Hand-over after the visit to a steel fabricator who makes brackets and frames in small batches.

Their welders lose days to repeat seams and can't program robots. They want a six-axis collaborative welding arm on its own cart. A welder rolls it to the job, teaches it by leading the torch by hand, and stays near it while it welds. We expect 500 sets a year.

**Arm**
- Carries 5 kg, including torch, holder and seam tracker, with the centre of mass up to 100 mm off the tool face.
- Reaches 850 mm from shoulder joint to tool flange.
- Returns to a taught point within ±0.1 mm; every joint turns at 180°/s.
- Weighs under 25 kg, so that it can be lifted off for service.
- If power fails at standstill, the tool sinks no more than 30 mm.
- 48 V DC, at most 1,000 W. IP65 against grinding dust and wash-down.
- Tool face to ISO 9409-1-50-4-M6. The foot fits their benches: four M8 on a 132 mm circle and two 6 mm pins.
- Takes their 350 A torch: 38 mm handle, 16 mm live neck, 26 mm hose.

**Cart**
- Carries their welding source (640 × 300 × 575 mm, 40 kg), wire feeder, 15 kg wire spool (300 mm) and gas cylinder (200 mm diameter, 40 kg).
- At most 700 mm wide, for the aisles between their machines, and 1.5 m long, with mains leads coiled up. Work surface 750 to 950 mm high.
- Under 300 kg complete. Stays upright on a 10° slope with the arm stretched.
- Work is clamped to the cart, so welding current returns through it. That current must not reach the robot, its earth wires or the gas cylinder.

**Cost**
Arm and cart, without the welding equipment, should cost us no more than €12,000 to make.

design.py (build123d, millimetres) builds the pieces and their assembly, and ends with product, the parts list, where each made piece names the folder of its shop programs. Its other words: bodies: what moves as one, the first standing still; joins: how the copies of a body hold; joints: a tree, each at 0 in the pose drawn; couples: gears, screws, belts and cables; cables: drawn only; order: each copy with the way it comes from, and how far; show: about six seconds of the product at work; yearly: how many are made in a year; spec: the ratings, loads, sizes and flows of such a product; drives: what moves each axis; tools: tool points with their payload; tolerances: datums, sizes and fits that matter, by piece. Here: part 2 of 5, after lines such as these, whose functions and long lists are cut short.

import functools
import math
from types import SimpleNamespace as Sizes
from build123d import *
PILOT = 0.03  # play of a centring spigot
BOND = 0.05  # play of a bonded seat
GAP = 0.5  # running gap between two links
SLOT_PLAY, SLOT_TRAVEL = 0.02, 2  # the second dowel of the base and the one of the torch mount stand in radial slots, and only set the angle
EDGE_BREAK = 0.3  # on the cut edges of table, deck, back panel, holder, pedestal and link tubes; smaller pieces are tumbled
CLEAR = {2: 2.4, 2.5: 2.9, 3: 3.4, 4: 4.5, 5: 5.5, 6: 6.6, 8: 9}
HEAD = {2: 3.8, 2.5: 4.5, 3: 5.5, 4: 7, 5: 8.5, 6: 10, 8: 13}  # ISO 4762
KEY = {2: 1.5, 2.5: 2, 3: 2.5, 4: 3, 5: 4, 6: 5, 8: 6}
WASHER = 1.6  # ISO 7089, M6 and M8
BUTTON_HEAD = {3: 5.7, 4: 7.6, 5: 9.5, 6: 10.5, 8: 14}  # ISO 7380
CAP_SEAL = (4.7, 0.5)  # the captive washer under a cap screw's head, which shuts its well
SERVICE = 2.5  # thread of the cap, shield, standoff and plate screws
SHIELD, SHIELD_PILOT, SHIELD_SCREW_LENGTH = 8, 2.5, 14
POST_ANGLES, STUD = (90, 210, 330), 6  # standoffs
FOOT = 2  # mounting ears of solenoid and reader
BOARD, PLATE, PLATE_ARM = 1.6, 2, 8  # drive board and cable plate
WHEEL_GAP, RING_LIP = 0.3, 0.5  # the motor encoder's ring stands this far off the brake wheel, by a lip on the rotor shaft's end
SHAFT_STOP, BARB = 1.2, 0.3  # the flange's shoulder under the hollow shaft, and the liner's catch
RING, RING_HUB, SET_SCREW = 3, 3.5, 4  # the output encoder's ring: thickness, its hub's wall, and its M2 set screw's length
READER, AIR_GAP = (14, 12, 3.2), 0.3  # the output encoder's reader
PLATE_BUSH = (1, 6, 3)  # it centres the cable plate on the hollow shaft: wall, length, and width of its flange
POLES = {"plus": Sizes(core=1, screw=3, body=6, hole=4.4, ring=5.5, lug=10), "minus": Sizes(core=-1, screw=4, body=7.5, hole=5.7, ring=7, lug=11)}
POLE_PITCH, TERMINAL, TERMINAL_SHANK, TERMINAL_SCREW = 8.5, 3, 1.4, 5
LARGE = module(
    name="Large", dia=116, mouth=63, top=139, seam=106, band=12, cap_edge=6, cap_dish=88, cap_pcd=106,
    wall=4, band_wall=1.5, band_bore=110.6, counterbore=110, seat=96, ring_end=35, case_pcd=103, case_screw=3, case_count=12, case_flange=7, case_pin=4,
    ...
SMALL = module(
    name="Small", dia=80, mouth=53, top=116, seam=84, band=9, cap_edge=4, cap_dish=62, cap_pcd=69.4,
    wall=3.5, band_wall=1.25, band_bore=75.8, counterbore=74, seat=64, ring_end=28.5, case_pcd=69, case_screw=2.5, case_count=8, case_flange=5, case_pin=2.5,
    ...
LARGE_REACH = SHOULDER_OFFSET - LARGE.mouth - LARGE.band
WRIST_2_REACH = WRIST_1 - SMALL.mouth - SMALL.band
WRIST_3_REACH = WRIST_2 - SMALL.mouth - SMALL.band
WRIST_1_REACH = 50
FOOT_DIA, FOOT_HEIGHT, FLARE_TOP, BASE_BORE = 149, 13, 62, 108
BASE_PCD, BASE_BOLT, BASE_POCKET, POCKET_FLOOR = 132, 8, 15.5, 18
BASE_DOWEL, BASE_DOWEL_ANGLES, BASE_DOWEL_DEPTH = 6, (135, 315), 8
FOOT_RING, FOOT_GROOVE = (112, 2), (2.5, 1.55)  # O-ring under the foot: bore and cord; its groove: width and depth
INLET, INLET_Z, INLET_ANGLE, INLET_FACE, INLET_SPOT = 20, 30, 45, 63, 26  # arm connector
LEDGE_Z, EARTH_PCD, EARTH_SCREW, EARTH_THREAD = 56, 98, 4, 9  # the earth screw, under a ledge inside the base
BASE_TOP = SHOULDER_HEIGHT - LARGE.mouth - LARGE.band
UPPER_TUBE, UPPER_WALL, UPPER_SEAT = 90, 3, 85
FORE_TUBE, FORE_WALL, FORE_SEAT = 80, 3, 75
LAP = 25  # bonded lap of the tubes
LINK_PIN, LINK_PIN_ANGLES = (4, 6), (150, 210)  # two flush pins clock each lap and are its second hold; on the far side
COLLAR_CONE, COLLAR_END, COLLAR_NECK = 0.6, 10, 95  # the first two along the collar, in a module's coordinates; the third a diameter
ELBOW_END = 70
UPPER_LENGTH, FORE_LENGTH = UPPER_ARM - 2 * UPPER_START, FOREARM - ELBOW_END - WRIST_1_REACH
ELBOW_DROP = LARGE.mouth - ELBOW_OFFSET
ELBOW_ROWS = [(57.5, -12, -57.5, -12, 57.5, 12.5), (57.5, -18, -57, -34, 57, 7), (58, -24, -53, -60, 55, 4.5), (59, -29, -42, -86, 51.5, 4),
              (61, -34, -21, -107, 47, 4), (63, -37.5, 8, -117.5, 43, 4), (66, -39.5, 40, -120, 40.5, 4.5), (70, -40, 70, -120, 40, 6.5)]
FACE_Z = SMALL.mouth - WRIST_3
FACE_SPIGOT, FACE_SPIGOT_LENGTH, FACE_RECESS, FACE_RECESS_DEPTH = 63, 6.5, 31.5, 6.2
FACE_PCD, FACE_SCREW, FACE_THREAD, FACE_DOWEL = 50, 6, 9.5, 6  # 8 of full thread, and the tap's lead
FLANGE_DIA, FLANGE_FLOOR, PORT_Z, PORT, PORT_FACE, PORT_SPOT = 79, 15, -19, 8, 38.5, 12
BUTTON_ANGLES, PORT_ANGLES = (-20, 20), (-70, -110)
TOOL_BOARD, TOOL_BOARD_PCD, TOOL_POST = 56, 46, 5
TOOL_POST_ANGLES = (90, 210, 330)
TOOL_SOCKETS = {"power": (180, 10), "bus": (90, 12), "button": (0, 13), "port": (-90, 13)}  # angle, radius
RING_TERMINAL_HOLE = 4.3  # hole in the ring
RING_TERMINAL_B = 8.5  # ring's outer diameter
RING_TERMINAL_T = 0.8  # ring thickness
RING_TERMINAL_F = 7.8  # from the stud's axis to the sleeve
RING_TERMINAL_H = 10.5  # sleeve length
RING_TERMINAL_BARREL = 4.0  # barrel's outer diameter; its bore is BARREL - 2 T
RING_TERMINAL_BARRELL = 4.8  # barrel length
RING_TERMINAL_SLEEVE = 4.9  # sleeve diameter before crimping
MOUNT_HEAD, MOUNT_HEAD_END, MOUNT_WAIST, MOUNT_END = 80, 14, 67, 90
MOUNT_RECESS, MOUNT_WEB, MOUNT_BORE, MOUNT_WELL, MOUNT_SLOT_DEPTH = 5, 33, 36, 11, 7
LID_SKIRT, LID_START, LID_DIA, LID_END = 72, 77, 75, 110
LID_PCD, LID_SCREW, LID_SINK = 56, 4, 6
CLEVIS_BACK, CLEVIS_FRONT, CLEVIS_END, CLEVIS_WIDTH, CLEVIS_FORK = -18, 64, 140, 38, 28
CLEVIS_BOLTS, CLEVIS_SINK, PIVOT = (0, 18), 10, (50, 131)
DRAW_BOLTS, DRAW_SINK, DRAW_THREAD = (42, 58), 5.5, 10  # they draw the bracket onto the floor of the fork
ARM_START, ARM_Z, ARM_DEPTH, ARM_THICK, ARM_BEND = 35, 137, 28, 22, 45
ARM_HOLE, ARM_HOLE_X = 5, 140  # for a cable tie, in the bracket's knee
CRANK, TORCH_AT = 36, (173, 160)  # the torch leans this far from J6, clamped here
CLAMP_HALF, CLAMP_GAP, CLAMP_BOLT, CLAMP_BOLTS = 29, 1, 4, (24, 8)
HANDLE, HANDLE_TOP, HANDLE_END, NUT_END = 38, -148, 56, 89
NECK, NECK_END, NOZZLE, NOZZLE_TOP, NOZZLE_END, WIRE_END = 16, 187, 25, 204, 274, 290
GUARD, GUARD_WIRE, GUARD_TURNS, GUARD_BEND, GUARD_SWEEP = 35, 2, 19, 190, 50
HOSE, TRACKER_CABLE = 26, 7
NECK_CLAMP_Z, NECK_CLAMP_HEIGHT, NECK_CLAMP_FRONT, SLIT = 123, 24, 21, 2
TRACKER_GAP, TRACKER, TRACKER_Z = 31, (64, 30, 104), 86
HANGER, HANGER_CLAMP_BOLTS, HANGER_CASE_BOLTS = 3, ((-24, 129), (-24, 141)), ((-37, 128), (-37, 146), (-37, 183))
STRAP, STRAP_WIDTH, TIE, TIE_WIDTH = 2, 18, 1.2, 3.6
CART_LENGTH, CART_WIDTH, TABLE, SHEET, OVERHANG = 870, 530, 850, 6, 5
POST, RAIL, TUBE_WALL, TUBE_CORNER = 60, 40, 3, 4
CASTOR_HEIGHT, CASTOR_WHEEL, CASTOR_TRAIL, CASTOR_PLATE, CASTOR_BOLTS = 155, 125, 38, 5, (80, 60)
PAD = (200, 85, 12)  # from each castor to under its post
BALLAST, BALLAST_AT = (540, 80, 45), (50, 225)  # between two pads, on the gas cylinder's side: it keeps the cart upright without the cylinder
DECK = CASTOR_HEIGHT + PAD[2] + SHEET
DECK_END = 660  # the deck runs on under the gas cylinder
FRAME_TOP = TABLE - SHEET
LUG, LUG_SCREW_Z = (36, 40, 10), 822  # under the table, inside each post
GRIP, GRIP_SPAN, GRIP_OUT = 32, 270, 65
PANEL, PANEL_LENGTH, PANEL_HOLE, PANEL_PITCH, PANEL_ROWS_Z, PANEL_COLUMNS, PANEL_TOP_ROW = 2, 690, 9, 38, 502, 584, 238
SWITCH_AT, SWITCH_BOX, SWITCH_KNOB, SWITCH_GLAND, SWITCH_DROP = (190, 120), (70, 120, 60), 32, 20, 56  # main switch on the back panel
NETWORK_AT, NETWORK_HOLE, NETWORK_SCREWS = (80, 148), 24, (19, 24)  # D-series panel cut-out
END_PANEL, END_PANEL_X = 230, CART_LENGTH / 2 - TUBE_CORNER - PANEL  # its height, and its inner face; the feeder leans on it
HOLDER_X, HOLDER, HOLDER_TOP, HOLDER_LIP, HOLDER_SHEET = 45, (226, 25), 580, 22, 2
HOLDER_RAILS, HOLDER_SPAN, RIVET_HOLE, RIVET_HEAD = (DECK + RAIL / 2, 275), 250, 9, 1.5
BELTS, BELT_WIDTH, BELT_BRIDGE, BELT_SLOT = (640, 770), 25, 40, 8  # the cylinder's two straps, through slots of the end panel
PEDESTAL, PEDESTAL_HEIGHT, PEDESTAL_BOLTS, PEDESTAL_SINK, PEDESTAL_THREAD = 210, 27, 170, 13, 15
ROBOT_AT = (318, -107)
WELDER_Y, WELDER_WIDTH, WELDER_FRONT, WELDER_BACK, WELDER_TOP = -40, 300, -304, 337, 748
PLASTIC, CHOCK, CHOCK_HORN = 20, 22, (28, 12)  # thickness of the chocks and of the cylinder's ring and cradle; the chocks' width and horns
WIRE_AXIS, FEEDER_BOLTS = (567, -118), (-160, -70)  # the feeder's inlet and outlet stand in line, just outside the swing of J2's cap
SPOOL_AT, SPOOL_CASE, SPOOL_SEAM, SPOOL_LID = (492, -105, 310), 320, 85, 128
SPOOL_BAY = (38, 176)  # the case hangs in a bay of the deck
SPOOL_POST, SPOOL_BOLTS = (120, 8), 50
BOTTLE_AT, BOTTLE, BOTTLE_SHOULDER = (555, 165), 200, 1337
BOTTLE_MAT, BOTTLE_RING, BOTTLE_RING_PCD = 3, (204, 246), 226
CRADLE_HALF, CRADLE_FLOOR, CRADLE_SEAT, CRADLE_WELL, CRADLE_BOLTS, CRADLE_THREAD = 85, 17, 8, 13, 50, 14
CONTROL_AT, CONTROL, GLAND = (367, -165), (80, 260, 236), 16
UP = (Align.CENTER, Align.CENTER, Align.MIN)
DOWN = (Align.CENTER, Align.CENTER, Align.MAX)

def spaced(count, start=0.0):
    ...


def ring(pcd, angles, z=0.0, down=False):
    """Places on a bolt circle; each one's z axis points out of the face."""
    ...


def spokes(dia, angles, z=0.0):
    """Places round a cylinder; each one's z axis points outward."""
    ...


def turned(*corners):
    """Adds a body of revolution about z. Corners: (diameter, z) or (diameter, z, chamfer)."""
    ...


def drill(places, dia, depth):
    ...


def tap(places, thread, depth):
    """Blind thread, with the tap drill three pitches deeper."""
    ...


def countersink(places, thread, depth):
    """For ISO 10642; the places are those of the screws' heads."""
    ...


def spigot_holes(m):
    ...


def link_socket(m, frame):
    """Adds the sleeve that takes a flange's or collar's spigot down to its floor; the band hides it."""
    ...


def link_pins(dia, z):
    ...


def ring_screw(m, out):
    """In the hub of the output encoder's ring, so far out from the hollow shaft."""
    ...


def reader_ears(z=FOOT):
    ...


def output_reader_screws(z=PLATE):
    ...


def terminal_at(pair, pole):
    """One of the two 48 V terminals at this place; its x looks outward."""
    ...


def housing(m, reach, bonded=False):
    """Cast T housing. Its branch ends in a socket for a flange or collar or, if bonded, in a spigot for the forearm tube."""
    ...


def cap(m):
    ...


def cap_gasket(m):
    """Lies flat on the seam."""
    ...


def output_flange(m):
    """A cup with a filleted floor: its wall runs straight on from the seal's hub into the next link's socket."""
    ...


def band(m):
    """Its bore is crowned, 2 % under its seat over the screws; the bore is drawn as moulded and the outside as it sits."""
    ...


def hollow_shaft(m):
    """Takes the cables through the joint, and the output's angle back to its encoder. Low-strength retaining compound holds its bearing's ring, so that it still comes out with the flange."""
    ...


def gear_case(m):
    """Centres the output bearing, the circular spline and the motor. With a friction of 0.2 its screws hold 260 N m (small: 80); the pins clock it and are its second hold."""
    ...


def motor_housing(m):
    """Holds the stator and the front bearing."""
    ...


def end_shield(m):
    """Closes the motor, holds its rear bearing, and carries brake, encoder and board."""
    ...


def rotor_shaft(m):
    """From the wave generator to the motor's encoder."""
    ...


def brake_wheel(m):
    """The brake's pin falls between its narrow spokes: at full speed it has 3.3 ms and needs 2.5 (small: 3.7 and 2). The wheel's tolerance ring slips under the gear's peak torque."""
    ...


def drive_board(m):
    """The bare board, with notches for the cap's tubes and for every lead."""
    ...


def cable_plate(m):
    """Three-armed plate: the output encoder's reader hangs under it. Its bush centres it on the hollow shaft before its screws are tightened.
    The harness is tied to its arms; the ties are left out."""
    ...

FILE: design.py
def brake_pin(m):
    """Drawn in, as when the joint runs."""
    length, _, height = m.solenoid
    bore = Plane.YZ.shift_origin((0, 0, height / 2))
    with BuildPart() as pin:
        with BuildSketch(bore.offset(-1)):
            Circle(m.pin / 2)
        extrude(amount=length - 1)
        with BuildSketch(bore.offset(length - 4)):
            Circle(m.pin / 2 + 1)
        extrude(amount=2)
    return pin.part


def motor_encoder_ring(m):
    """Its carrier is of martensitic steel, which grows a little less than the shaft, so the fit tightens with heat. The slipping brake wheel doesn't touch it."""
    start, end, hub, lip = m.wheel_z + m.wheel + WHEEL_GAP, m.rotor_end + RING_LIP, m.rear[0] + 3, m.inner[1] + 0.4
    with BuildPart() as scale_ring:
        turned((m.tail, start, 0.3), (hub, start), (hub, m.rotor_end - 1.6), (m.wheel_tip + 1, m.rotor_end - 1.6), (m.wheel_tip + 1, m.rotor_end),
               (hub, m.rotor_end), (hub, end), (lip, end), (lip, m.rotor_end), (m.tail, m.rotor_end))
    return scale_ring.part


def motor_encoder_reader(m):
    with BuildPart() as head:
        Box(11, 9, m.headroom, align=(Align.MIN, Align.CENTER, Align.MIN))
        with Locations((4.5, 0, 0)):
            Box(6, 19, FOOT, align=UP)
        drill(reader_ears(), CLEAR[2], FOOT)
    return head.part


def output_encoder_ring(m):
    """It slides on the hollow shaft, and is set last: up against a feeler gauge under the reader, then clamped. The set screw's cone point wedges in the shaft's slot,
    so the angle returns after a change of board; the motor encoder's index then restores the exact zero."""
    bore, hub, under = m.inner[0], m.inner[0] + 2 * RING_HUB, m.ring_z - RING
    with BuildPart() as scale_ring:
        turned((bore, under - RING, 0.3), (hub, under - RING, 0.3), (hub, under), (m.output_ring, under, 0.3), (m.output_ring, m.ring_z, 0.3), (bore, m.ring_z, 0.3))
        drill(ring_screw(m, RING_HUB + 0.1), 2, RING_HUB + 1)
    return scale_ring.part


def output_encoder_reader():
    with BuildPart() as head:
        Box(*READER, align=(Align.MIN, Align.CENTER, Align.MAX))
        chamfer(head.edges().filter_by(Axis.Z), 1)
        drill(output_reader_screws(0), 2, READER[2])
    return head.part


def plate_bush(m):
    """Its flange stands on z = 0."""
    wall, length, flange = PLATE_BUSH
    bore, seat, rim = m.inner[0] + 0.04, m.inner[0] + 2 * wall + 0.06, m.inner[0] + 2 * flange
    with BuildPart() as bush:
        turned((bore, wall - length, 0.3), (seat, wall - length, 0.3), (seat, 0), (rim, 0), (rim, wall), (bore, wall, 0.5))
    return bush.part


def power_terminal(pole):
    with BuildPart() as terminal:
        turned((pole.screw, -TERMINAL_SHANK), (pole.hole - 0.1, -TERMINAL_SHANK, 0.2), (pole.hole - 0.1, 0), (pole.body, 0), (pole.body, TERMINAL, 0.2), (pole.screw, TERMINAL))
    return terminal.part


def power_lug(pole):
    """Crimped on the finished loom: one by one the lugs pass the liners, and between motor and barrel. Its shrink sleeve is left out."""
    sheet, barrel, start = RING_TERMINAL_T, RING_TERMINAL_BARREL, pole.lug - RING_TERMINAL_BARRELL
    with BuildPart() as lug:
        with BuildSketch():
            Circle(pole.ring / 2)
            Rectangle(start + 0.6, 0.85 * barrel, align=(Align.MIN, Align.CENTER))
            Circle(pole.screw / 2 + 0.1, mode=Mode.SUBTRACT)
        extrude(amount=sheet)
        with BuildSketch(Plane.YZ.offset(start)):
            with Locations((0, barrel / 2)):
                Circle(barrel / 2 - 0.05)
                Circle(barrel / 2 - sheet - 0.05, mode=Mode.SUBTRACT)
        extrude(amount=RING_TERMINAL_BARRELL)
    return lug.part


def bore_liner(m):
    """Keeps the twisting cables off the hollow shaft; it has a collar at one end and a slit barb at the other."""
    bore, dia, collar, tip = m.shaft_bore - 2 * m.liner, m.shaft_bore - 0.1, m.inner[0] - 1, m.shaft_start - 2.2
    with BuildPart() as liner:
        turned((bore, tip), (dia - 0.2, tip), (m.shaft_bore + 2 * BARB, m.shaft_start - 0.1), (dia, m.shaft_start - 0.1), (dia, m.shaft_end),
               (collar, m.shaft_end), (collar, m.shaft_end + 1), (bore, m.shaft_end + 1, 0.3))
        with Locations(*ring(0, (0, 90), tip)):
            Box(m.inner[0], 0.8, 10, align=UP, mode=Mode.SUBTRACT)
    return liner.part


def o_ring(bore, cord):
    """Drawn free."""
    with BuildPart() as seal:
        Torus((bore + cord) / 2, cord / 2)
    return seal.part


def socket_ring(m):
    return o_ring(m.spigot - 2 * m.cord, m.cord)


def lead_bush(m):
    """Slit, and potted in the end shield's slot together with the motor's leads; drawn closed."""
    with BuildPart() as bush:
        turned((m.bush - 1.1, -SHIELD), (m.bush - BOND, -SHIELD, 0.2), (m.bush - BOND, 0), (m.bush + 1.5, 0), (m.bush + 1.5, 0.8, 0.2), (m.bush - 1.1, 0.8, 0.2))
    return bush.part


def standoff(length):
    """Male-female, M2.5, 5 across flats."""
    with BuildPart() as post:
        with BuildSketch():
            RegularPolygon(2.5, 6, major_radius=False, rotation=30)
        extrude(amount=length)
        Cylinder(SERVICE / 2, STUD, align=DOWN)
        drill([Pos(0, 0, length)], SERVICE, min(STUD, length - 0.5))
    return post.part


def plug(size):
    """A board socket with its keyed plug in it."""
    length, width, height = size
    with BuildPart() as pair:
        Box(length, width, 0.55 * height, align=UP)
        Box(length - 1, width - 0.8, height, align=UP)
        chamfer(pair.edges().filter_by(Axis.Z).group_by(Axis.X)[0], 0.8)
    return pair.part


@functools.cache
def cap_screw(thread, length):
    """ISO 4762."""
    with BuildPart() as screw:
        turned((0, -length), (thread, -length, 0.12 * thread), (thread, 0), (HEAD[thread], 0), (HEAD[thread], thread, 0.1 * thread), (0, thread))
        with BuildSketch(Plane.XY.offset(thread)):
            RegularPolygon(KEY[thread] / 2, 6, major_radius=False)
        extrude(amount=-0.55 * thread, mode=Mode.SUBTRACT)
    return screw.part


@functools.cache
def sunk_screw(thread, length):
    """ISO 10642."""
    with BuildPart() as screw:
        turned((0, -length), (thread, -length, 0.1 * thread), (thread, -0.62 * thread), (2.24 * thread, 0), (0, 0))
        with BuildSketch():
            RegularPolygon(0.32 * thread, 6, major_radius=False)
        extrude(amount=-0.44 * thread, mode=Mode.SUBTRACT)
    return screw.part


@functools.cache
def button_screw(thread, length):
    """ISO 7380."""
    head, height = BUTTON_HEAD[thread], 0.55 * thread
    with BuildPart() as screw:
        with BuildSketch(Plane.XZ):
            with BuildLine():
                Polyline((0.38 * thread, height), (0, height), (0, -length), (0.4 * thread, -length), (thread / 2, 0.1 * thread - length), (thread / 2, 0),
                         (head / 2, 0), (head / 2, 0.08 * thread))
                RadiusArc((head / 2, 0.08 * thread), (0.38 * thread, height), -0.9 * thread)
            make_face()
        revolve(axis=Axis.Z)
        with BuildSketch(Plane.XY.offset(height)):
            RegularPolygon(0.31 * thread, 6, major_radius=False)
        extrude(amount=-0.35 * thread, mode=Mode.SUBTRACT)
    return screw.part


def set_screw():
    """ISO 4027 M2."""
    with BuildPart() as screw:
        turned((0, -SET_SCREW), (2, -SET_SCREW, 0.75), (2, 0), (0, 0))
        with BuildSketch():
            RegularPolygon(0.45, 6, major_radius=False)
        extrude(amount=-1.2, mode=Mode.SUBTRACT)
    return screw.part


def nut():
    """ISO 4032 M8."""
    with BuildPart() as hexagon:
        with BuildSketch():
            RegularPolygon(6.5, 6, major_radius=False)
            Circle(4, mode=Mode.SUBTRACT)
        extrude(amount=6.8)
    return hexagon.part


def washer(thread):
    """ISO 7089."""
    with BuildPart() as disc:
        Cylinder(thread, WASHER, align=UP)
        Cylinder(thread / 2 + 0.2, WASHER, align=UP, mode=Mode.SUBTRACT)
    return disc.part


def cap_seal():
    """A sealing screw's nylon washer, tight on the shank."""
    with BuildPart() as disc:
        Cylinder(CAP_SEAL[0] / 2, CAP_SEAL[1], align=UP)
        Cylinder(SERVICE / 2, CAP_SEAL[1], align=UP, mode=Mode.SUBTRACT)
    return disc.part


def sunk(places, length):
    """Where dowels stand whose outer ends lie at these places."""
    return [p * Pos(0, 0, -length) for p in places]


@functools.cache
def dowel(dia, length):
    """ISO 2338."""
    with BuildPart() as pin:
        turned((0, 0), (dia, 0, 0.1 * dia), (dia, length, 0.1 * dia), (0, length))
    return pin.part


# ================================================================ the made pieces of both module sizes
def make_large_housing():
    return housing(LARGE, LARGE_REACH)


def make_wrist_1_housing():
    return housing(SMALL, WRIST_1_REACH, bonded=True)


def make_wrist_2_housing():
    return housing(SMALL, WRIST_2_REACH)


def make_wrist_3_housing():
    return housing(SMALL, WRIST_3_REACH)


def make_large_cap():
    return cap(LARGE)


def make_large_cap_gasket():
    return cap_gasket(LARGE)


def make_large_output_flange():
    return output_flange(LARGE)


def make_large_band():
    return band(LARGE)


def make_large_hollow_shaft():
    return hollow_shaft(LARGE)


def make_large_gear_case():
    return gear_case(LARGE)


def make_large_motor_housing():
    return motor_housing(LARGE)


def make_large_end_shield():
    return end_shield(LARGE)


def make_large_rotor_shaft():
    return rotor_shaft(LARGE)


def make_large_brake_wheel():
    return brake_wheel(LARGE)


def make_large_drive_board():
    return drive_board(LARGE)


def make_large_cable_plate():
    return cable_plate(LARGE)


def make_small_cap():
    return cap(SMALL)


def make_small_cap_gasket():
    return cap_gasket(SMALL)


def make_small_output_flange():
    return output_flange(SMALL)


def make_small_band():
    return band(SMALL)


def make_small_hollow_shaft():
    return hollow_shaft(SMALL)


def make_small_gear_case():
    return gear_case(SMALL)


def make_small_motor_housing():
    return motor_housing(SMALL)


def make_small_end_shield():
    return end_shield(SMALL)


def make_small_rotor_shaft():
    return rotor_shaft(SMALL)


def make_small_brake_wheel():
    return brake_wheel(SMALL)


def make_small_drive_board():
    return drive_board(SMALL)


def make_small_cable_plate():
    return cable_plate(SMALL)


# ================================================================ base, links and tool flange
BASE_SOCKET = Pos(0, 0, BASE_TOP + LARGE.band)


def base_bolts(z):
    return ring(BASE_PCD, spaced(4), z)


def base_dowels(z, down=False):
    return ring(BASE_PCD, BASE_DOWEL_ANGLES, z, down)


def base_inlet():
    return spokes(2 * INLET_FACE, [INLET_ANGLE], INLET_Z)[0]


def earth_point():
    """Its x looks toward the base's axis."""
    return ring(EARTH_PCD, [INLET_ANGLE + 90], LEDGE_Z)[0] * Rot(0, 180, 0)


def make_base():
    """Flared foot with four bolt pockets."""
    m = LARGE
    with BuildPart() as foot:
        turned((BASE_BORE, 0, 0.5), (FOOT_DIA, 0, 0.5), (FOOT_DIA, FOOT_HEIGHT), (m.dia, FLARE_TOP), (m.dia, BASE_TOP, 0.4), (m.link_bore, BASE_TOP),
               (m.link_bore, LEDGE_Z, 0.3), (BASE_BORE, LEDGE_Z))
        link_socket(m, BASE_SOCKET)
        with BuildSketch(Plane.XY.offset(POCKET_FLOOR)):
            with PolarLocations(BASE_PCD / 2 + 10, 4):
                SlotCenterToCenter(20, BASE_POCKET)
        extrude(amount=FLARE_TOP - POCKET_FLOOR, mode=Mode.SUBTRACT)
        with BuildSketch():
            Circle((sum(FOOT_RING) + FOOT_GROOVE[0]) / 2)
            Circle((sum(FOOT_RING) - FOOT_GROOVE[0]) / 2, mode=Mode.SUBTRACT)
        extrude(amount=FOOT_GROOVE[1], mode=Mode.SUBTRACT)
        drill(base_bolts(POCKET_FLOOR), CLEAR[BASE_BOLT], POCKET_FLOOR)
        drill(base_dowels(0, down=True)[:1], BASE_DOWEL, BASE_DOWEL_DEPTH)
        with BuildSketch(Plane(base_dowels(0)[1])):
            SlotCenterToCenter(SLOT_TRAVEL, BASE_DOWEL + SLOT_PLAY)
        extrude(amount=BASE_DOWEL_DEPTH, mode=Mode.SUBTRACT)
        drill([base_inlet() * Pos(0, 0, 15)], INLET_SPOT, 15)
        drill([base_inlet()], INLET, 12)
        tap([earth_point()], EARTH_SCREW, EARTH_THREAD)
    return foot.part


def make_arm_connector():
    """Panel socket with the arm cable's plug on it."""
    with BuildPart() as inlet:
        turned((0, -10), (INLET, -10, 0.8), (INLET, 0), (25, 0), (25, 4), (21, 4), (21, 12), (25, 12, 1), (25, 28, 1), (19, 28), (15, 46), (0, 46))
    return inlet.part


def make_ring_terminal_terminal():
    with BuildPart() as terminal:
        with BuildSketch():
            Circle(RING_TERMINAL_B / 2)
            with Locations((RING_TERMINAL_F / 2 - 0.1, 0)):
                Rectangle(RING_TERMINAL_F - 0.2, 0.85 * RING_TERMINAL_BARREL)  # the neck, which runs into the barrel
            Circle(RING_TERMINAL_HOLE / 2, mode=Mode.SUBTRACT)
        extrude(amount=RING_TERMINAL_T)
        with BuildSketch(Plane.YZ.offset(RING_TERMINAL_F - 0.8)):
            with Locations((0, RING_TERMINAL_BARREL / 2)):
                Circle(RING_TERMINAL_BARREL / 2)
                Circle(RING_TERMINAL_BARREL / 2 - RING_TERMINAL_T, mode=Mode.SUBTRACT)
        extrude(amount=RING_TERMINAL_BARRELL)
    return terminal.part


def make_ring_terminal_sleeve():
    with BuildPart() as sleeve:
        with BuildSketch(Plane.YZ.offset(RING_TERMINAL_F)):
            with Locations((0, RING_TERMINAL_BARREL / 2)):
                Circle(RING_TERMINAL_SLEEVE / 2)
                Circle(RING_TERMINAL_BARREL / 2 + 0.03, mode=Mode.SUBTRACT)
        extrude(amount=RING_TERMINAL_H)
        fillet(sleeve.edges().filter_by(GeomType.CIRCLE).group_by(Axis.X)[-1].sort_by(SortBy.RADIUS)[-1], 0.2)
    return sleeve.part


def make_arm_collar():
    """Bonded into the upper arm's tube, screwed to a housing's branch; under the wide band."""
    m, end = LARGE, COLLAR_END + LAP
    with BuildPart() as collar:
        turned((m.spigot_bore, -m.socket, 0.3), (m.spigot - PILOT, -m.socket, m.groove), (m.spigot - PILOT, 0), (m.band_bore, 0, 0.2), (m.band_bore, COLLAR_CONE),
               (COLLAR_NECK, COLLAR_END), (UPPER_SEAT - BOND, COLLAR_END), (UPPER_SEAT - BOND, end, 0.6), (UPPER_SEAT - 7, end, 0.3), (UPPER_SEAT - 7, COLLAR_END - 2),
               (m.spigot_bore, COLLAR_END - 6))
        spigot_holes(m)
        drill(link_pins(UPPER_SEAT + 1, COLLAR_END + LAP / 2), *LINK_PIN)
    return collar.part


def make_wide_band():
    """Its bore is drawn as moulded, and its outside as it sits."""
    m = LARGE
    with BuildPart() as hoop:
        turned((m.band_bore, -m.band), (m.dia, -m.band, 0.4), (m.dia, COLLAR_CONE - 0.9), (COLLAR_NECK + 1.5, COLLAR_END + 1.7), (UPPER_TUBE + 0.2, COLLAR_END + 1.7),
               (UPPER_TUBE + 0.2, COLLAR_END), (COLLAR_NECK, COLLAR_END), (m.band_bore, COLLAR_CONE))
    return hoop.part


def tube_pins(dia, length):
    return link_pins(dia, LAP / 2) + link_pins(dia, length - LAP / 2)


def link_tube(dia, wall, seat, length):
    """Both ends are bored for their bonded spigots."""
    with BuildPart() as tube:
        turned((seat, 0, 0.4), (dia, 0, EDGE_BREAK), (dia, length, EDGE_BREAK), (seat, length, 0.4), (seat, length - LAP - 1),
               (dia - 2 * wall, length - LAP - 2), (dia - 2 * wall, LAP + 2), (seat, LAP + 1))
        drill(tube_pins(dia + 1, length), *LINK_PIN)
    return tube.part


def make_upper_arm_tube():
    return link_tube(UPPER_TUBE, UPPER_WALL, UPPER_SEAT, UPPER_LENGTH)


def make_forearm_tube():
    return link_tube(FORE_TUBE, FORE_WALL, FORE_SEAT, FORE_LENGTH)


@functools.cache
def elbow_bend(inside):
    """The bend from J3's band down to the forearm's diameter, or the room in it."""
    with BuildPart() as bend:
        for x0, z0, x1, z1, half, wall in ELBOW_ROWS:
            throat, back = Vector(x0, 0, z0), Vector(x1, 0, z1)
            across = (throat - back).normalized()
            with BuildSketch(Plane((throat + back) / 2, x_dir=across, z_dir=across.cross(Vector(0, -1, 0)))):
                Ellipse((throat - back).length / 2 - wall * inside + 0.001, half - wall * inside)
        loft()
    return bend.part


def elbow_ends():
    """Each end's plane, shoulder, sleeve or spigot, bore and length."""
    m = LARGE
    return ((Plane.XY.offset(-m.band), m.dia - 1.2, m.sleeve, m.link_bore + 0.2, m.band - GAP),
            (Plane((ELBOW_END, 0, ELBOW_DROP), x_dir=(0, 0, 1), z_dir=(1, 0, 0)), FORE_TUBE - 0.2, FORE_SEAT - BOND, FORE_SEAT - 7.8, LAP))


def elbow_pins():
    return [Pos(0, 0, ELBOW_DROP) * Rot(0, 90, 0) * p for p in link_pins(FORE_SEAT + 1, ELBOW_END + LAP / 2)]


def make_elbow():
    """Cast; its socket takes J3's output flange, and its spigot sits in the forearm tube."""
    bend, room = elbow_bend(False), elbow_bend(True)
    face, _, spigot, bore, length = elbow_ends()[1]
    with BuildPart() as elbow:
        add(bend)
        add(room, mode=Mode.SUBTRACT)
        with BuildSketch(face):
            Circle(spigot / 2)
            Circle(bore / 2, mode=Mode.SUBTRACT)
        extrude(amount=length)
        chamfer(elbow.faces().filter_by(GeomType.PLANE).sort_by(Axis.X)[-1].outer_wire().edges(), 0.5)
        link_socket(LARGE, Pos())
        drill(elbow_pins(), *LINK_PIN)
    return elbow.part


def face_screws(z, down=False):
    return ring(FACE_PCD, spaced(4, 45), z, down)


def tool_posts(z):
    return ring(TOOL_BOARD_PCD, TOOL_POST_ANGLES, z)


def tool_ports(angles):
    return spokes(2 * PORT_FACE, angles, PORT_Z)


TOOL_FLOOR = FACE_Z + FLANGE_FLOOR
TOOL_BOARD_Z = TOOL_FLOOR + TOOL_POST


def tool_socket_at(name):
    angle, radius = TOOL_SOCKETS[name]
    return Rot(0, 0, angle) * Pos(radius, 0, TOOL_BOARD_Z + BOARD) * Rot(0, 0, 90)


def tool_terminal(pole):
    return terminal_at(tool_socket_at("power"), pole)


def make_tool_flange():
    """ISO 9409-1-50-4-M6 face; inside is the tool board, round it two teach buttons and two M8 sockets."""
    m, shoulder, recess = SMALL, FACE_Z + FACE_SPIGOT_LENGTH, FACE_Z + FACE_RECESS_DEPTH
    with BuildPart() as flange:
        turned((0, TOOL_FLOOR), (m.link_bore, TOOL_FLOOR), (m.link_bore, -m.band),
               (FLANGE_DIA, -m.band, 0.4), (FLANGE_DIA, shoulder, 1.5), (FACE_SPIGOT - PILOT, shoulder), (FACE_SPIGOT - PILOT, FACE_Z, 1),
               (FACE_RECESS, FACE_Z, 1), (FACE_RECESS, recess), (0, recess))
        tap(face_screws(FACE_Z, down=True), FACE_SCREW, FACE_THREAD)
        drill(ring(FACE_PCD, [0], FACE_Z, down=True), FACE_DOWEL, FACE_RECESS_DEPTH)
        tap(tool_posts(TOOL_FLOOR), SERVICE, 7)
        drill([p * Pos(0, 0, 3) for p in tool_ports(BUTTON_ANGLES + PORT_ANGLES)], PORT_SPOT, 3)
        drill(tool_ports(BUTTON_ANGLES + PORT_ANGLES), PORT, 10)
        link_socket(m, Pos())
    return flange.part


def make_tool_board():
    """The bare board."""
    with BuildPart() as board:
        Cylinder(TOOL_BOARD / 2, BOARD, align=UP)
        drill(tool_posts(BOARD), 2.7, BOARD)
        for pole in POLES.values():
            drill([Pos(0, 0, -TOOL_BOARD_Z) * tool_terminal(pole)], pole.hole, BOARD)
    return board.part


def make_teach_button():
    with BuildPart() as button:
        turned((0, -9), (PORT, -9, 0.5), (PORT, 0), (11, 0), (11, 2, 0.6), (7, 2), (7, 3.5, 0.8), (0, 3.5))
    return button.part


def make_tool_socket():
    with BuildPart() as socket:
        turned((0, -9), (PORT, -9, 0.5), (PORT, 0), (11, 0), (11, 2, 0.4), (9.5, 2), (9.5, 6, 0.4), (7, 6), (7, 2), (0, 2))
    return socket.part

# ================================================================ torch mount, torch and seam tracker
TORCH = Pos(TORCH_AT[0], (ARM_THICK + CLAMP_GAP) / 2, TORCH_AT[1]) * Rot(0, -CRANK, 0)  # z toward the wire's tip, -x toward the tracker
TOWARD_VIEW = Rot(90, 0, 0)  # turns a screw so that its head looks along -y


def lid_screws(z):
    return ring(LID_PCD, spaced(4), z)


def clevis_bolts(z):
    return [Pos(x, 0, z) for x in CLEVIS_BOLTS]


def pivot_bolt(y):
    return Pos(PIVOT[0], y, PIVOT[1]) * TOWARD_VIEW


def draw_bolts(z):
    return [Pos(x, 0, z) * Rot(180, 0, 0) for x in DRAW_BOLTS]


def clamp_bolts(y):
    """In the torch's coordinates."""
    return [Pos(i * CLAMP_BOLTS[0], y, k * CLAMP_BOLTS[1]) * TOWARD_VIEW for i in (-1, 1) for k in (-1, 1)]


def pinch_bolt(y):
    return Pos(NECK_CLAMP_FRONT - 6.5, y, NECK_CLAMP_Z + NECK_CLAMP_HEIGHT / 2) * TOWARD_VIEW


def hanger_bolts(spots, y):
    return [Pos(x, y, z) * TOWARD_VIEW for x, z in spots]


def make_torch_mount():
    """A rigid mount, as on other welding cobots: the arm itself senses a collision by its motors' currents. The inside is."""
    with BuildPart() as mount:
        turned((FACE_SPIGOT, -MOUNT_RECESS, 0.5), (MOUNT_HEAD, -MOUNT_RECESS, 1), (MOUNT_HEAD, MOUNT_HEAD_END, 1), (MOUNT_WAIST + 3, MOUNT_HEAD_END),
               (MOUNT_WAIST - PILOT, MOUNT_HEAD_END + 3), (MOUNT_WAIST - PILOT, MOUNT_END, 0.6), (MOUNT_BORE, MOUNT_END, 0.3), (MOUNT_BORE, 0, 0.3), (FACE_SPIGOT, 0))
        drill(face_screws(MOUNT_END), MOUNT_WELL, MOUNT_END - MOUNT_WEB)
        drill(face_screws(MOUNT_WEB), CLEAR[FACE_SCREW], MOUNT_WEB)
        with BuildSketch(Plane(ring(FACE_PCD, [0])[0])):
            SlotCenterToCenter(SLOT_TRAVEL, FACE_DOWEL + SLOT_PLAY)
        extrude(amount=MOUNT_SLOT_DEPTH, mode=Mode.SUBTRACT)
        tap(lid_screws(MOUNT_END), LID_SCREW, 8)
    return mount.part


def make_mount_lid():
    with BuildPart() as lid:
        turned((0, MOUNT_END), (MOUNT_WAIST, MOUNT_END), (MOUNT_WAIST, LID_START, 0.4), (LID_SKIRT, LID_START, 0.8), (LID_SKIRT, MOUNT_END),
               (LID_DIA, MOUNT_END + 2), (LID_DIA, LID_END, 3), (0, LID_END))
        drill(lid_screws(LID_END), CLEAR[LID_SCREW], LID_END - MOUNT_END)
        drill(lid_screws(LID_END), 7.5, LID_SINK)
        tap(clevis_bolts(LID_END), 6, 12)
    return lid.part


def clevis_side():
    with BuildSketch(Plane.XZ) as side:
        with Locations((CLEVIS_BACK, LID_END)):
            Rectangle(CLEVIS_FRONT - CLEVIS_BACK, CLEVIS_END - LID_END, align=(Align.MIN, Align.MIN))
        fillet(side.vertices().group_by(Axis.X)[-1], 10)
        fillet(side.vertices().group_by(Axis.X)[0].sort_by(Axis.Y)[-1], 10)
    return side.sketch


def make_clevis():
    """Two screws draw the bracket onto the floor of its fork; the cross bolt is a second hold."""
    with BuildPart() as block:
        extrude(clevis_side(), CLEVIS_WIDTH / 2, both=True)
        with BuildSketch(Plane.XY.offset(ARM_Z - ARM_DEPTH / 2)):
            with Locations((CLEVIS_FORK, 0)):
                RectangleRounded(60, ARM_THICK + 0.1, 6.5, align=(Align.MIN, Align.CENTER))
        extrude(amount=ARM_DEPTH, mode=Mode.SUBTRACT)
        drill(clevis_bolts(CLEVIS_END), CLEAR[6], CLEVIS_END - LID_END)
        drill(clevis_bolts(CLEVIS_END), 11, CLEVIS_SINK)
        drill(draw_bolts(LID_END), CLEAR[5], CLEVIS_END - LID_END)
        drill(draw_bolts(LID_END), 9, DRAW_SINK)
        drill([pivot_bolt(-CLEVIS_WIDTH / 2)], 6, CLEVIS_WIDTH)
        drill([pivot_bolt(-CLEVIS_WIDTH / 2)], CLEAR[6], CLEVIS_WIDTH / 2)
        drill([pivot_bolt(-CLEVIS_WIDTH / 2)], 11, 3)
    return block.part


def bracket_side():
    """A bar of even depth, cranked so that the torch hangs upright."""
    lean, half = math.radians(CRANK), ARM_DEPTH / 2
    knee = TORCH_AT[0] - (TORCH_AT[1] - ARM_Z) / math.tan(lean)
    shift = half * math.tan(lean / 2)
    tip = [(TORCH * Pos(CLAMP_HALF, 0, z)).position for z in (-half, half)]
    with BuildSketch(Plane.XZ) as side:
        Polygon((ARM_START, ARM_Z - half), (knee + shift, ARM_Z - half), (tip[0].X, tip[0].Z), (tip[1].X, tip[1].Z), (knee - shift, ARM_Z + half), (ARM_START, ARM_Z + half), align=None)
        for x, radius in ((knee + shift, ARM_BEND), (knee - shift, ARM_BEND - ARM_DEPTH)):
            fillet(side.vertices().sort_by(lambda v: abs(v.X - x))[0], radius)
        fillet(side.vertices().group_by(Axis.X)[0].sort_by(Axis.Y)[-1], 8)
    return side.sketch


def bracket_hole():
    return Pos(ARM_HOLE_X, -ARM_THICK / 2, ARM_Z + 1) * TOWARD_VIEW


def make_torch_bracket():
    near = -ARM_THICK - CLAMP_GAP / 2
    with BuildPart() as arm:
        extrude(bracket_side(), ARM_THICK / 2, both=True)
        with Locations(TORCH):
            Cylinder(HANDLE / 2, 2 * ARM_DEPTH, mode=Mode.SUBTRACT)
        drill([TORCH * p for p in clamp_bolts(near)], CLEAR[CLAMP_BOLT], ARM_THICK)
        drill([TORCH * p for p in clamp_bolts(near)], 7.5, 4.5)
        drill([pivot_bolt(-ARM_THICK / 2)], CLEAR[6], ARM_THICK)
        drill([bracket_hole()], ARM_HOLE, ARM_THICK)
        tap(draw_bolts(ARM_Z - ARM_DEPTH / 2), 5, DRAW_THREAD)
    return arm.part


def make_clamp_cap():
    """The far half of the torch's split clamp."""
    with BuildPart() as half:
        with BuildSketch():
            with Locations((0, CLAMP_GAP / 2)):
                Rectangle(2 * CLAMP_HALF, ARM_THICK, align=(Align.CENTER, Align.MIN))
            fillet(vertices().group_by(Axis.Y)[-1], 3)
            Circle(HANDLE / 2, mode=Mode.SUBTRACT)
        extrude(amount=ARM_DEPTH / 2, both=True)
        tap(clamp_bolts(CLAMP_GAP / 2), CLAMP_BOLT, 13)
    return half.part


def make_neck_clamp():
    """Slit collar on the torch's neck, for the tracker. It is of laminate: 13 mm of it lie between the live neck and the hanger's screws."""
    width = TRACKER[1]
    with BuildPart() as collar:
        with BuildSketch(Plane.XY.offset(NECK_CLAMP_Z)):
            with Locations((0.5 - TRACKER_GAP, 0)):
                RectangleRounded(TRACKER_GAP - 0.5 + NECK_CLAMP_FRONT, width, 1, align=(Align.MIN, Align.CENTER))
            Circle(NECK / 2, mode=Mode.SUBTRACT)
            Rectangle(NECK_CLAMP_FRONT, SLIT, align=(Align.MIN, Align.CENTER), mode=Mode.SUBTRACT)
        extrude(amount=NECK_CLAMP_HEIGHT)
        drill([pinch_bolt(-width / 2)], 5, width)
        drill([pinch_bolt(-width / 2)], CLEAR[5], width / 2)
        drill([pinch_bolt(-width / 2)], 9, 5)
        tap(hanger_bolts(HANGER_CLAMP_BOLTS, -width / 2), 5, 10)
    return collar.part


def make_tracker_hanger():
    """Flat; x and y are the torch's x and z."""
    with BuildPart() as hanger:
        with BuildSketch() as outline:
            Polygon((-17, 122), (-17, 148), (-TRACKER_GAP, 148), (-TRACKER_GAP, 190), (-43, 190), (-43, 122), align=None)
            fillet(outline.vertices(), 1.5)
            with Locations(*HANGER_CLAMP_BOLTS):
                Circle(CLEAR[5] / 2, mode=Mode.SUBTRACT)
            with Locations(*HANGER_CASE_BOLTS):
                Circle(CLEAR[3] / 2, mode=Mode.SUBTRACT)
        extrude(outline.sketch, HANGER, dir=(0, 0, 1))
    return hanger.part


def make_torch_handle():
    """Insulates the torch from the arm."""
    with BuildPart() as handle:
        turned((GUARD + GUARD_WIRE, HANDLE_TOP), (39.5, HANDLE_TOP), (41, -127), (43, -125), (43, -104), (41, -100), (HANDLE, -100), (HANDLE, HANDLE_END), (4, HANDLE_END),
               (4, HANDLE_TOP + 30), (HOSE + 1, HANDLE_TOP + 30), (HOSE + 1, HANDLE_TOP + 8), (GUARD + GUARD_WIRE, HANDLE_TOP + 8))
        with Locations(*ring(45, spaced(8), -114)):
            Box(3, 4, 24, mode=Mode.SUBTRACT)  # grip of the rear nut
    return handle.part


def guard_axis(share):
    """A place on the spring guard's bent axis; its z looks toward the torch."""
    return Pos(-GUARD_BEND, 0, HANDLE_TOP) * Rot(0, GUARD_SWEEP * share, 0) * Pos(GUARD_BEND, 0, 0)


def make_spring_guard():
    """Keeps the hose from kinking; its first turn sits in the handle."""
    steps = 8
    seat = [Rot(0, 0, 360 * k / steps) * Pos(GUARD / 2 - 0.1, 0, HANDLE_TOP + 6.5 * (1 - k / steps)) for k in range(steps)]
    coils = [guard_axis(k / (steps * GUARD_TURNS)) * Rot(0, 0, 360 * k / steps) * Pos(GUARD / 2 - 0.1, 0, 0) for k in range(steps * GUARD_TURNS + 1)]
    with BuildPart() as spring:
        with BuildLine() as path:
            Spline(*[p.position for p in seat + coils])
        with BuildSketch(Plane(path.line @ 0, z_dir=path.line % 0)):
            Circle(GUARD_WIRE / 2)
        sweep(is_frenet=True)
    return spring.part


def make_torch_neck():
    with BuildPart() as neck:
        turned((4, HANDLE_END), (HANDLE, HANDLE_END, 0.5), (HANDLE, NUT_END, 1.5), (NECK, NUT_END), (NECK, NECK_END - 5), (12, NECK_END - 5), (12, NECK_END + 5, 0.6), (4, NECK_END + 5))
    return neck.part


def make_gas_diffuser():
    with BuildPart() as diffuser:
        turned((12, NECK_END - 5), (22, NECK_END - 5, 2.5), (22, NECK_END + 7), (16, NECK_END + 7), (16, 220), (12, 224), (12, 242, 0.5), (6, 242), (6, 233), (4, 233),
               (4, NECK_END + 6), (12, NECK_END + 6))
        drill(spokes(12, spaced(4), 228), 2, 5)  # gas holes
    return diffuser.part


def make_nozzle_insulator():
    with BuildPart() as sleeve:
        turned((16, NECK_END + 7), (26.5, NECK_END + 7, 2), (26.5, NOZZLE_TOP, 1), (21, NOZZLE_TOP), (21, 218), (16, 218))
    return sleeve.part


def make_gas_nozzle():
    with BuildPart() as nozzle:
        turned((21, NOZZLE_TOP), (NOZZLE, NOZZLE_TOP), (NOZZLE, NOZZLE_END - 20), (19.5, NOZZLE_END, 0.4), (16, NOZZLE_END), (21, NOZZLE_END - 20))
    return nozzle.part


def make_contact_tip():
    """With the stick-out of the wire, which is drawn as part of it."""
    with BuildPart() as tip:
        turned((0, 234), (6, 234, 0.5), (6, 242), (8, 242), (8, 264), (4, NOZZLE_END - 2), (1.2, NOZZLE_END - 2), (1.2, WIRE_END), (0, WIRE_END))
    return tip.part


TRACKER_BACK, TRACKER_END = -TRACKER_GAP - TRACKER[0], TRACKER_Z + TRACKER[2]


def make_tracker_case():
    near = -TRACKER[1] / 2
    with BuildPart() as case:
        with Locations((-TRACKER_GAP, 0, TRACKER_Z)):
            Box(*TRACKER, align=(Align.MAX, Align.CENTER, Align.MIN))
        chamfer(case.edges().filter_by(Axis.Z), 1)
        with Locations((TRACKER_BACK + TRACKER[0] / 2, near + 2.5, TRACKER_Z)):  # seam of the lid
            Box(TRACKER[0], 0.4, 0.5, align=UP, mode=Mode.SUBTRACT)
        drill(hanger_bolts([(TRACKER_BACK + 4, TRACKER_Z + z) for z in (5, 52, 99)] + [(-TRACKER_GAP - 5, TRACKER_Z + 5)], near), 3.5, 1.5)  # the lid's sunk screws
        drill(hanger_bolts(HANGER_CASE_BOLTS, near), 3, 7)
    return case.part


def make_tracker_shield():
    """Keeps spatter and arc light off the tracker's window."""
    front, width = -TRACKER_GAP, TRACKER[1]
    with BuildPart() as shield:
        with BuildSketch(Plane.XZ):
            with BuildLine():
                Polyline((front - 4, 246), (front - 3, 246), (front - 3, 262), (front, 262), (front, TRACKER_END), (TRACKER_BACK, TRACKER_END), (TRACKER_BACK, TRACKER_END + 12))
                RadiusArc((TRACKER_BACK, TRACKER_END + 12), (front - 4, 246), -58)
            make_face()
        extrude(amount=width / 2, both=True)
        with Locations((front - 3, 0, TRACKER_END + 3)):
            Box(TRACKER[0] - 6, width - 4, 80, align=(Align.MAX, Align.CENTER, Align.MIN), mode=Mode.SUBTRACT)
        drill([Pos(front - TRACKER[0] / 2, 0, TRACKER_END + 3)], 20, 3)
    return shield.part


def make_tracker_window():
    with BuildPart() as glass:
        with Locations((-TRACKER_GAP - TRACKER[0] / 2, 0, TRACKER_END)):
            Cylinder(10, 2, align=UP)
    return glass.part


def make_tracker_plugs():
    """Angled signal plug, and the air and water unions."""
    with BuildPart() as plugs:
        with Locations((-TRACKER_GAP - TRACKER[0] / 2, 0, TRACKER_Z)):
            Box(TRACKER[0] - 8, 22, 2, align=DOWN)
        for x, dia, height in ((-46, 15, 22), (-64, 10, 15), (-76, 9, 14), (-86, 8, 13)):
            with Locations((x, 0, TRACKER_Z)):
                Cylinder(dia / 2, height, align=DOWN)
        with Locations((-55, 0, TRACKER_Z - 20)):
            Box(34, 17, 20, align=DOWN)
        with Locations((-77, 0, TRACKER_Z - 27)):
            Cylinder(7, 12, rotation=(0, 90, 0))
    return plugs.part


def round_two(first, second, thick, width):
    """Adds a loop round two touching rounds of these diameters; the second lies along +x."""
    apart = (first + second) / 2
    with BuildSketch() as section:
        for grow, mode in ((thick, Mode.ADD), (0, Mode.SUBTRACT)):
            big, small = first / 2 + grow, second / 2 + grow
            c = (big - small) / apart
            s = math.sqrt(1 - c * c)
            with BuildLine():
                ThreePointArc((big * c, big * s), (-big, 0), (big * c, -big * s))
                Line((big * c, -big * s), (apart + small * c, -small * s))
                ThreePointArc((apart + small * c, -small * s), (apart + small, 0), (apart + small * c, small * s))
                Line((apart + small * c, small * s), (big * c, big * s))
            make_face(mode=mode)
    extrude(section.sketch, width / 2, both=True)


def hose_strap(tube):
    """Round a link and the hose."""
    with BuildPart() as strap:
        round_two(tube, HOSE + 2, STRAP, STRAP_WIDTH)
        with Locations(*ring(tube + 2 * STRAP + 2, [195])):
            Box(5, 16, STRAP_WIDTH + 6)  # buckle
    return strap.part


def make_cable_tie():
    """Drawn tight round the hose and the tracker's cable, which hold it; its tail is cut off."""
    with BuildPart() as tie:
        round_two(HOSE - 0.4, TRACKER_CABLE - 0.2, TIE, TIE_WIDTH)
        with Locations(*ring(HOSE + 2 * TIE + 2, [90])):
            Box(4, 6, TIE_WIDTH + 2.4)  # lock
    return tie.part


def make_upper_strap():
    return hose_strap(UPPER_TUBE)


def make_forearm_strap():
    return hose_strap(FORE_TUBE)


# ================================================================ the cart
SIDE_SPAN, END_SPAN = CART_LENGTH - 2 * POST, CART_WIDTH - 2 * POST
SIDE_Y, END_X, RAIL_Z = (CART_WIDTH - POST) / 2, (CART_LENGTH - POST) / 2, FRAME_TOP - RAIL / 2
ROBOT_RAIL = Pos(END_X, 0, RAIL_Z) * Rot(0, 0, 90)
CRADLE = Pos(CART_LENGTH / 2, BOTTLE_AT[1], RAIL_Z - PLASTIC / 2)
BACK_PANEL = Pos(END_X - (POST + PANEL_LENGTH) / 2 - 2, CART_WIDTH / 2 + PANEL, (DECK + FRAME_TOP) / 2) * TOWARD_VIEW
CHOCKS = [Pos(WELDER_BACK + 1, WELDER_Y, DECK), Pos(WELDER_FRONT - 1, WELDER_Y, DECK) * Rot(0, 0, 180)]


def box_tube(height, length):
    """Along x, centred."""
    with BuildPart() as tube:
        with BuildSketch(Plane.YZ):
            RectangleRounded(POST, height, TUBE_CORNER)
            RectangleRounded(POST - 2 * TUBE_WALL, height - 2 * TUBE_WALL, TUBE_CORNER - TUBE_WALL, mode=Mode.SUBTRACT)
        extrude(amount=length / 2, both=True)
    return tube.part


def post_hole():
    return Pos(LUG_SCREW_Z - (DECK + FRAME_TOP) / 2, -POST / 2, 0) * TOWARD_VIEW


def rivet_holes():
    return [Pos(HOLDER_X + way * HOLDER_SPAN / 2, -POST / 2, 0) * TOWARD_VIEW for way in (-1, 1)]


def feeder_holes():
    return [Pos(y, POST / 2, 0) * Rot(-90, 0, 0) for y in FEEDER_BOLTS]


def pedestal_bolts(z):
    return [Pos(i * PEDESTAL_BOLTS / 2, j * PEDESTAL_BOLTS / 2, z) for i in (-1, 1) for j in (-1, 1)]


def rail_threads():
    """The robot rail lies under two of the pedestal's screws."""
    return [ROBOT_RAIL.inverse() * Pos(*ROBOT_AT) * p for p in pedestal_bolts(FRAME_TOP)[2:]]


def castor_bolts(z):
    return [Pos(i * CASTOR_BOLTS[0] / 2, j * CASTOR_BOLTS[1] / 2, z) * Rot(180, 0, 0) for i in (-1, 1) for j in (-1, 1)]


def cradle_bolts(x):
    """On the cradle, whose origin is on the robot rail's outer face."""
    return [Pos(x, side * CRADLE_BOLTS / 2, PLASTIC / 2) * Rot(0, 90, 0) for side in (-1, 1)]


def cradle_threads():
    return [ROBOT_RAIL.inverse() * CRADLE * p for p in cradle_bolts(0)]


def chock_bolts(z):
    return [Pos(CHOCK / 2, y, z) for y in (-WELDER_WIDTH / 3, 0, WELDER_WIDTH / 3)]


def ring_bolts(z):
    return ring(BOTTLE_RING_PCD, spaced(4), z)


def deck_bolts(z):
    """For the source's chocks and the cylinder's ring; z is above the deck."""
    return [chock * p for chock in CHOCKS for p in chock_bolts(z)] + [Pos(*BOTTLE_AT, DECK) * p for p in ring_bolts(z)]


def box_feet(z):
    return [Pos(x, y, z) * Rot(180, 0, 0) for x in (15, CONTROL[0] - 15) for y in (25, CONTROL[1] - 25)]


def box_holes():
    return [Pos(*CONTROL_AT) * p for p in box_feet(0)]


def spool_bolts(z):
    return ring(SPOOL_BOLTS, spaced(2), z, down=True)


def switch_screws():
    return ring(SWITCH_BOX[0] - 18, spaced(2), down=True)


def switch_bosses():
    """Knob and cord gland, which stand out through the panel: place and diameter."""
    return [(Pos(0, SWITCH_DROP / 2), SWITCH_KNOB), (Pos(0, -SWITCH_DROP / 2), SWITCH_GLAND)]


def network_screws():
    return [Pos(side * NETWORK_SCREWS[0] / 2, side * NETWORK_SCREWS[1] / 2) * Rot(180, 0, 0) for side in (-1, 1)]


def make_post():
    tube = box_tube(POST, FRAME_TOP - DECK)
    with BuildPart() as post:
        add(tube)
        drill([post_hole()], CLEAR[8], TUBE_WALL)
    return post.part


def make_side_rail():
    return box_tube(RAIL, SIDE_SPAN)


def make_holder_rail():
    tube = box_tube(RAIL, SIDE_SPAN)
    with BuildPart() as rail:
        add(tube)
        drill(rivet_holes(), RIVET_HOLE, TUBE_WALL)
    return rail.part


def make_end_rail():
    return box_tube(RAIL, END_SPAN)


def make_robot_rail():
    """Solid bar: it takes the arm's moment into the posts, and the feeder is screwed through it."""
    with BuildPart() as rail:
        Box(END_SPAN, POST, RAIL)
        drill(feeder_holes(), CLEAR[8], POST)
        tap(rail_threads(), 8, PEDESTAL_THREAD)
        tap(cradle_threads(), 6, CRADLE_THREAD)
    return rail.part


def make_castor_pad():
    """Welded under the deck; the castor's axis is at the origin."""
    with BuildPart() as pad:
        with BuildSketch():
            with Locations((PAD[0] / 2 - 50, 0)):
                RectangleRounded(*PAD[:2], 8)
        extrude(amount=PAD[2])
        drill(castor_bolts(0), 8, PAD[2])
    return pad.part


def make_ballast_bar():
    """Welded under the deck."""
    with BuildPart() as bar:
        Box(*BALLAST, align=DOWN)
    return bar.part


def make_deck():
    """Carries the welding source and the gas cylinder."""
    with BuildPart() as deck:
        with BuildSketch():
            with Locations((-CART_LENGTH / 2 - OVERHANG, 0)):
                RectangleRounded(DECK_END + CART_LENGTH / 2 + OVERHANG, CART_WIDTH + 2 * OVERHANG, 8, align=(Align.MIN, Align.CENTER))
            with Locations((SPOOL_AT[0], SPOOL_AT[1] + SPOOL_BAY[1] / 2)):
                RectangleRounded(SPOOL_CASE, SPOOL_BAY[1], 8, align=(Align.MIN, Align.MAX), mode=Mode.SUBTRACT)
                with Locations((SPOOL_BAY[0], 0)):
                    Rectangle(SPOOL_CASE, SPOOL_CASE, align=(Align.MIN, Align.MAX), mode=Mode.SUBTRACT)
            fillet([v for v in vertices() if v.X > SPOOL_AT[0] + 10 and v.Y < 0], 8)
            with Locations(BOTTLE_AT):
                Circle(BOTTLE_RING[1] / 2 + OVERHANG)
        extrude(amount=SHEET)
        chamfer(deck.edges().filter_by(Plane.XY), EDGE_BREAK)
        drill(deck_bolts(SHEET - DECK), 6, SHEET)
        drill(box_holes(), CLEAR[6], SHEET)
    return deck.part


def make_source_chock():
    """Stops the welding source at one end, and its horns at the sides."""
    horn, half = CHOCK_HORN[0], WELDER_WIDTH / 2 + 1
    with BuildPart() as chock:
        with BuildSketch():
            with Locations((-horn, 0)):
                RectangleRounded(horn + CHOCK, 2 * (half + CHOCK_HORN[1]), 3, align=(Align.MIN, Align.CENTER))
            RectangleRounded(2 * horn, 2 * half, 1.5, align=(Align.MAX, Align.CENTER), mode=Mode.SUBTRACT)
        extrude(amount=PLASTIC)
        drill(chock_bolts(PLASTIC), CLEAR[6], PLASTIC)
    return chock.part


def make_cylinder_ring():
    """The gas cylinder's foot stands in it."""
    with BuildPart() as hoop:
        Cylinder(BOTTLE_RING[1] / 2, PLASTIC, align=UP)
        drill([Pos(0, 0, PLASTIC)], BOTTLE_RING[0], PLASTIC)
        drill(ring_bolts(PLASTIC), CLEAR[6], PLASTIC)
    return hoop.part


def make_cylinder_mat():
    """Insulates the gas cylinder from the deck."""
    with BuildPart() as mat:
        Cylinder(BOTTLE_RING[0] / 2 - 0.5, BOTTLE_MAT, align=UP)
    return mat.part


def make_cylinder_cradle():
    """A right-angled V that keeps the gas cylinder 15 mm off the table."""
    apex = BOTTLE_AT[0] - CART_LENGTH / 2 - BOTTLE / math.sqrt(2)
    half = [(0, CRADLE_HALF), (apex + CRADLE_HALF - 6, CRADLE_HALF), (apex + CRADLE_HALF - 6, CRADLE_HALF - 6), (CRADLE_FLOOR, CRADLE_FLOOR - apex)]
    with BuildPart() as cradle:
        with BuildSketch() as outline:
            Polygon(*[(x, -y) for x, y in half], *half[::-1], align=None)
            fillet(outline.vertices(), 2)
        extrude(outline.sketch, PLASTIC)
        drill(cradle_bolts(CRADLE_FLOOR), CLEAR[6], CRADLE_FLOOR)
        drill(cradle_bolts(CRADLE_FLOOR), CRADLE_WELL, CRADLE_FLOOR - CRADLE_SEAT)
    return cradle.part


def make_spool_post():
    """Welded to the deck; the spool's axis is at the origin, and x looks down."""
    low = SPOOL_AT[2] - DECK
    with BuildPart() as post:
        with BuildSketch() as outline:
            Polygon((low, -SPOOL_POST[0] / 2), (low, SPOOL_POST[0] / 2), (-45, 35), (-45, -35), align=None)
            fillet(outline.vertices().group_by(Axis.X)[0], 15)
        extrude(outline.sketch, SPOOL_POST[1])
        countersink(spool_bolts(0), 8, SPOOL_POST[1])
    return post.part


def make_table():
    """Blackened, not painted: the welding current returns through it."""
    with BuildPart() as table:
        with BuildSketch():
            RectangleRounded(CART_LENGTH + 2 * OVERHANG, CART_WIDTH + 2 * OVERHANG, 8)
        extrude(amount=SHEET)
        chamfer(table.edges().filter_by(Plane.XY), EDGE_BREAK)
        drill([Pos(*ROBOT_AT) * p for p in pedestal_bolts(SHEET)], CLEAR[8], SHEET)
    return table.part


def make_table_lug():
    """Welded under the table, to the measure of its own frame, along its inner face and its ends; it drops into a post and lies on the wall."""
    with BuildPart() as lug:
        with BuildSketch():
            Rectangle(*LUG[:2], align=(Align.CENTER, Align.MAX))
            fillet(vertices().group_by(Axis.Y)[0], 6)
        extrude(amount=LUG[2])
        drill([Pos(0, LUG_SCREW_Z - FRAME_TOP, LUG[2])], 8, LUG[2])
    return lug.part


def make_handle_cheek():
    with BuildPart() as cheek:
        with BuildSketch():
            Rectangle(GRIP_OUT, RAIL - 2, align=(Align.MAX, Align.CENTER))
            with Locations((-GRIP_OUT, 0)):
                Circle(RAIL / 2 - 1)
        extrude(amount=SHEET)
    return cheek.part


def make_handle_grip():
    with BuildPart() as grip:
        Cylinder(GRIP / 2, GRIP_SPAN - 2 * SHEET)
        Cylinder(GRIP / 2 - 2, GRIP_SPAN, mode=Mode.SUBTRACT)
    return grip.part


def make_back_panel():
    """With square holes for hooks and cable ties down both sides and along the top."""
    height, middle = FRAME_TOP - DECK - RAIL, PANEL_ROWS_Z - (DECK + FRAME_TOP) / 2
    with BuildPart() as panel:
        with BuildSketch():
            RectangleRounded(PANEL_LENGTH, height, 3)
            with Locations((0, middle)), GridLocations(PANEL_COLUMNS, PANEL_PITCH, 2, 15):
                RectangleRounded(PANEL_HOLE, PANEL_HOLE, 1, mode=Mode.SUBTRACT)
            with Locations((0, middle + PANEL_TOP_ROW)), GridLocations(PANEL_PITCH, 0, 14, 1):
                RectangleRounded(PANEL_HOLE, PANEL_HOLE, 1, mode=Mode.SUBTRACT)
        extrude(amount=PANEL)
        chamfer(panel.edges().filter_by(Plane.XY), EDGE_BREAK)  # the brushed edges are drawn as a chamfer
        for place, dia in switch_bosses():
            drill([Pos(*SWITCH_AT, PANEL) * place], dia + 2, PANEL)
        drill([Pos(*SWITCH_AT) * p for p in switch_screws()], CLEAR[5], PANEL)
        drill([Pos(*NETWORK_AT, PANEL)], NETWORK_HOLE, PANEL)
        drill([Pos(*NETWORK_AT) * p for p in network_screws()], CLEAR[3], PANEL)
    return panel.part


def make_end_panel():
    with BuildPart() as panel:
        with BuildSketch():
            Rectangle(END_SPAN, END_PANEL, align=(Align.CENTER, Align.MAX))
            with Locations(*[(BOTTLE_AT[1], z - FRAME_TOP + RAIL) for z in BELTS]), GridLocations(BELT_BRIDGE + BELT_SLOT, 0, 2, 1):
                RectangleRounded(BELT_SLOT, BELT_WIDTH + 5, 2, mode=Mode.SUBTRACT)
        extrude(amount=PANEL)
    return panel.part


def holder_openings():
    """On the holder's face; y is the height above the floor."""
    with BuildSketch() as openings:
        with Locations((0, HOLDER_TOP + 38)):
            Circle(68)
        with Locations((-68, 455), (68, 455), (-68, 290), (68, 290)):
            SlotOverall(136, 38, rotation=90)
        with Locations((0, 470)):
            SlotOverall(30, 22, rotation=90)
        with Locations((0, 360)):
            SlotOverall(150, 22, rotation=90)
    return openings.sketch
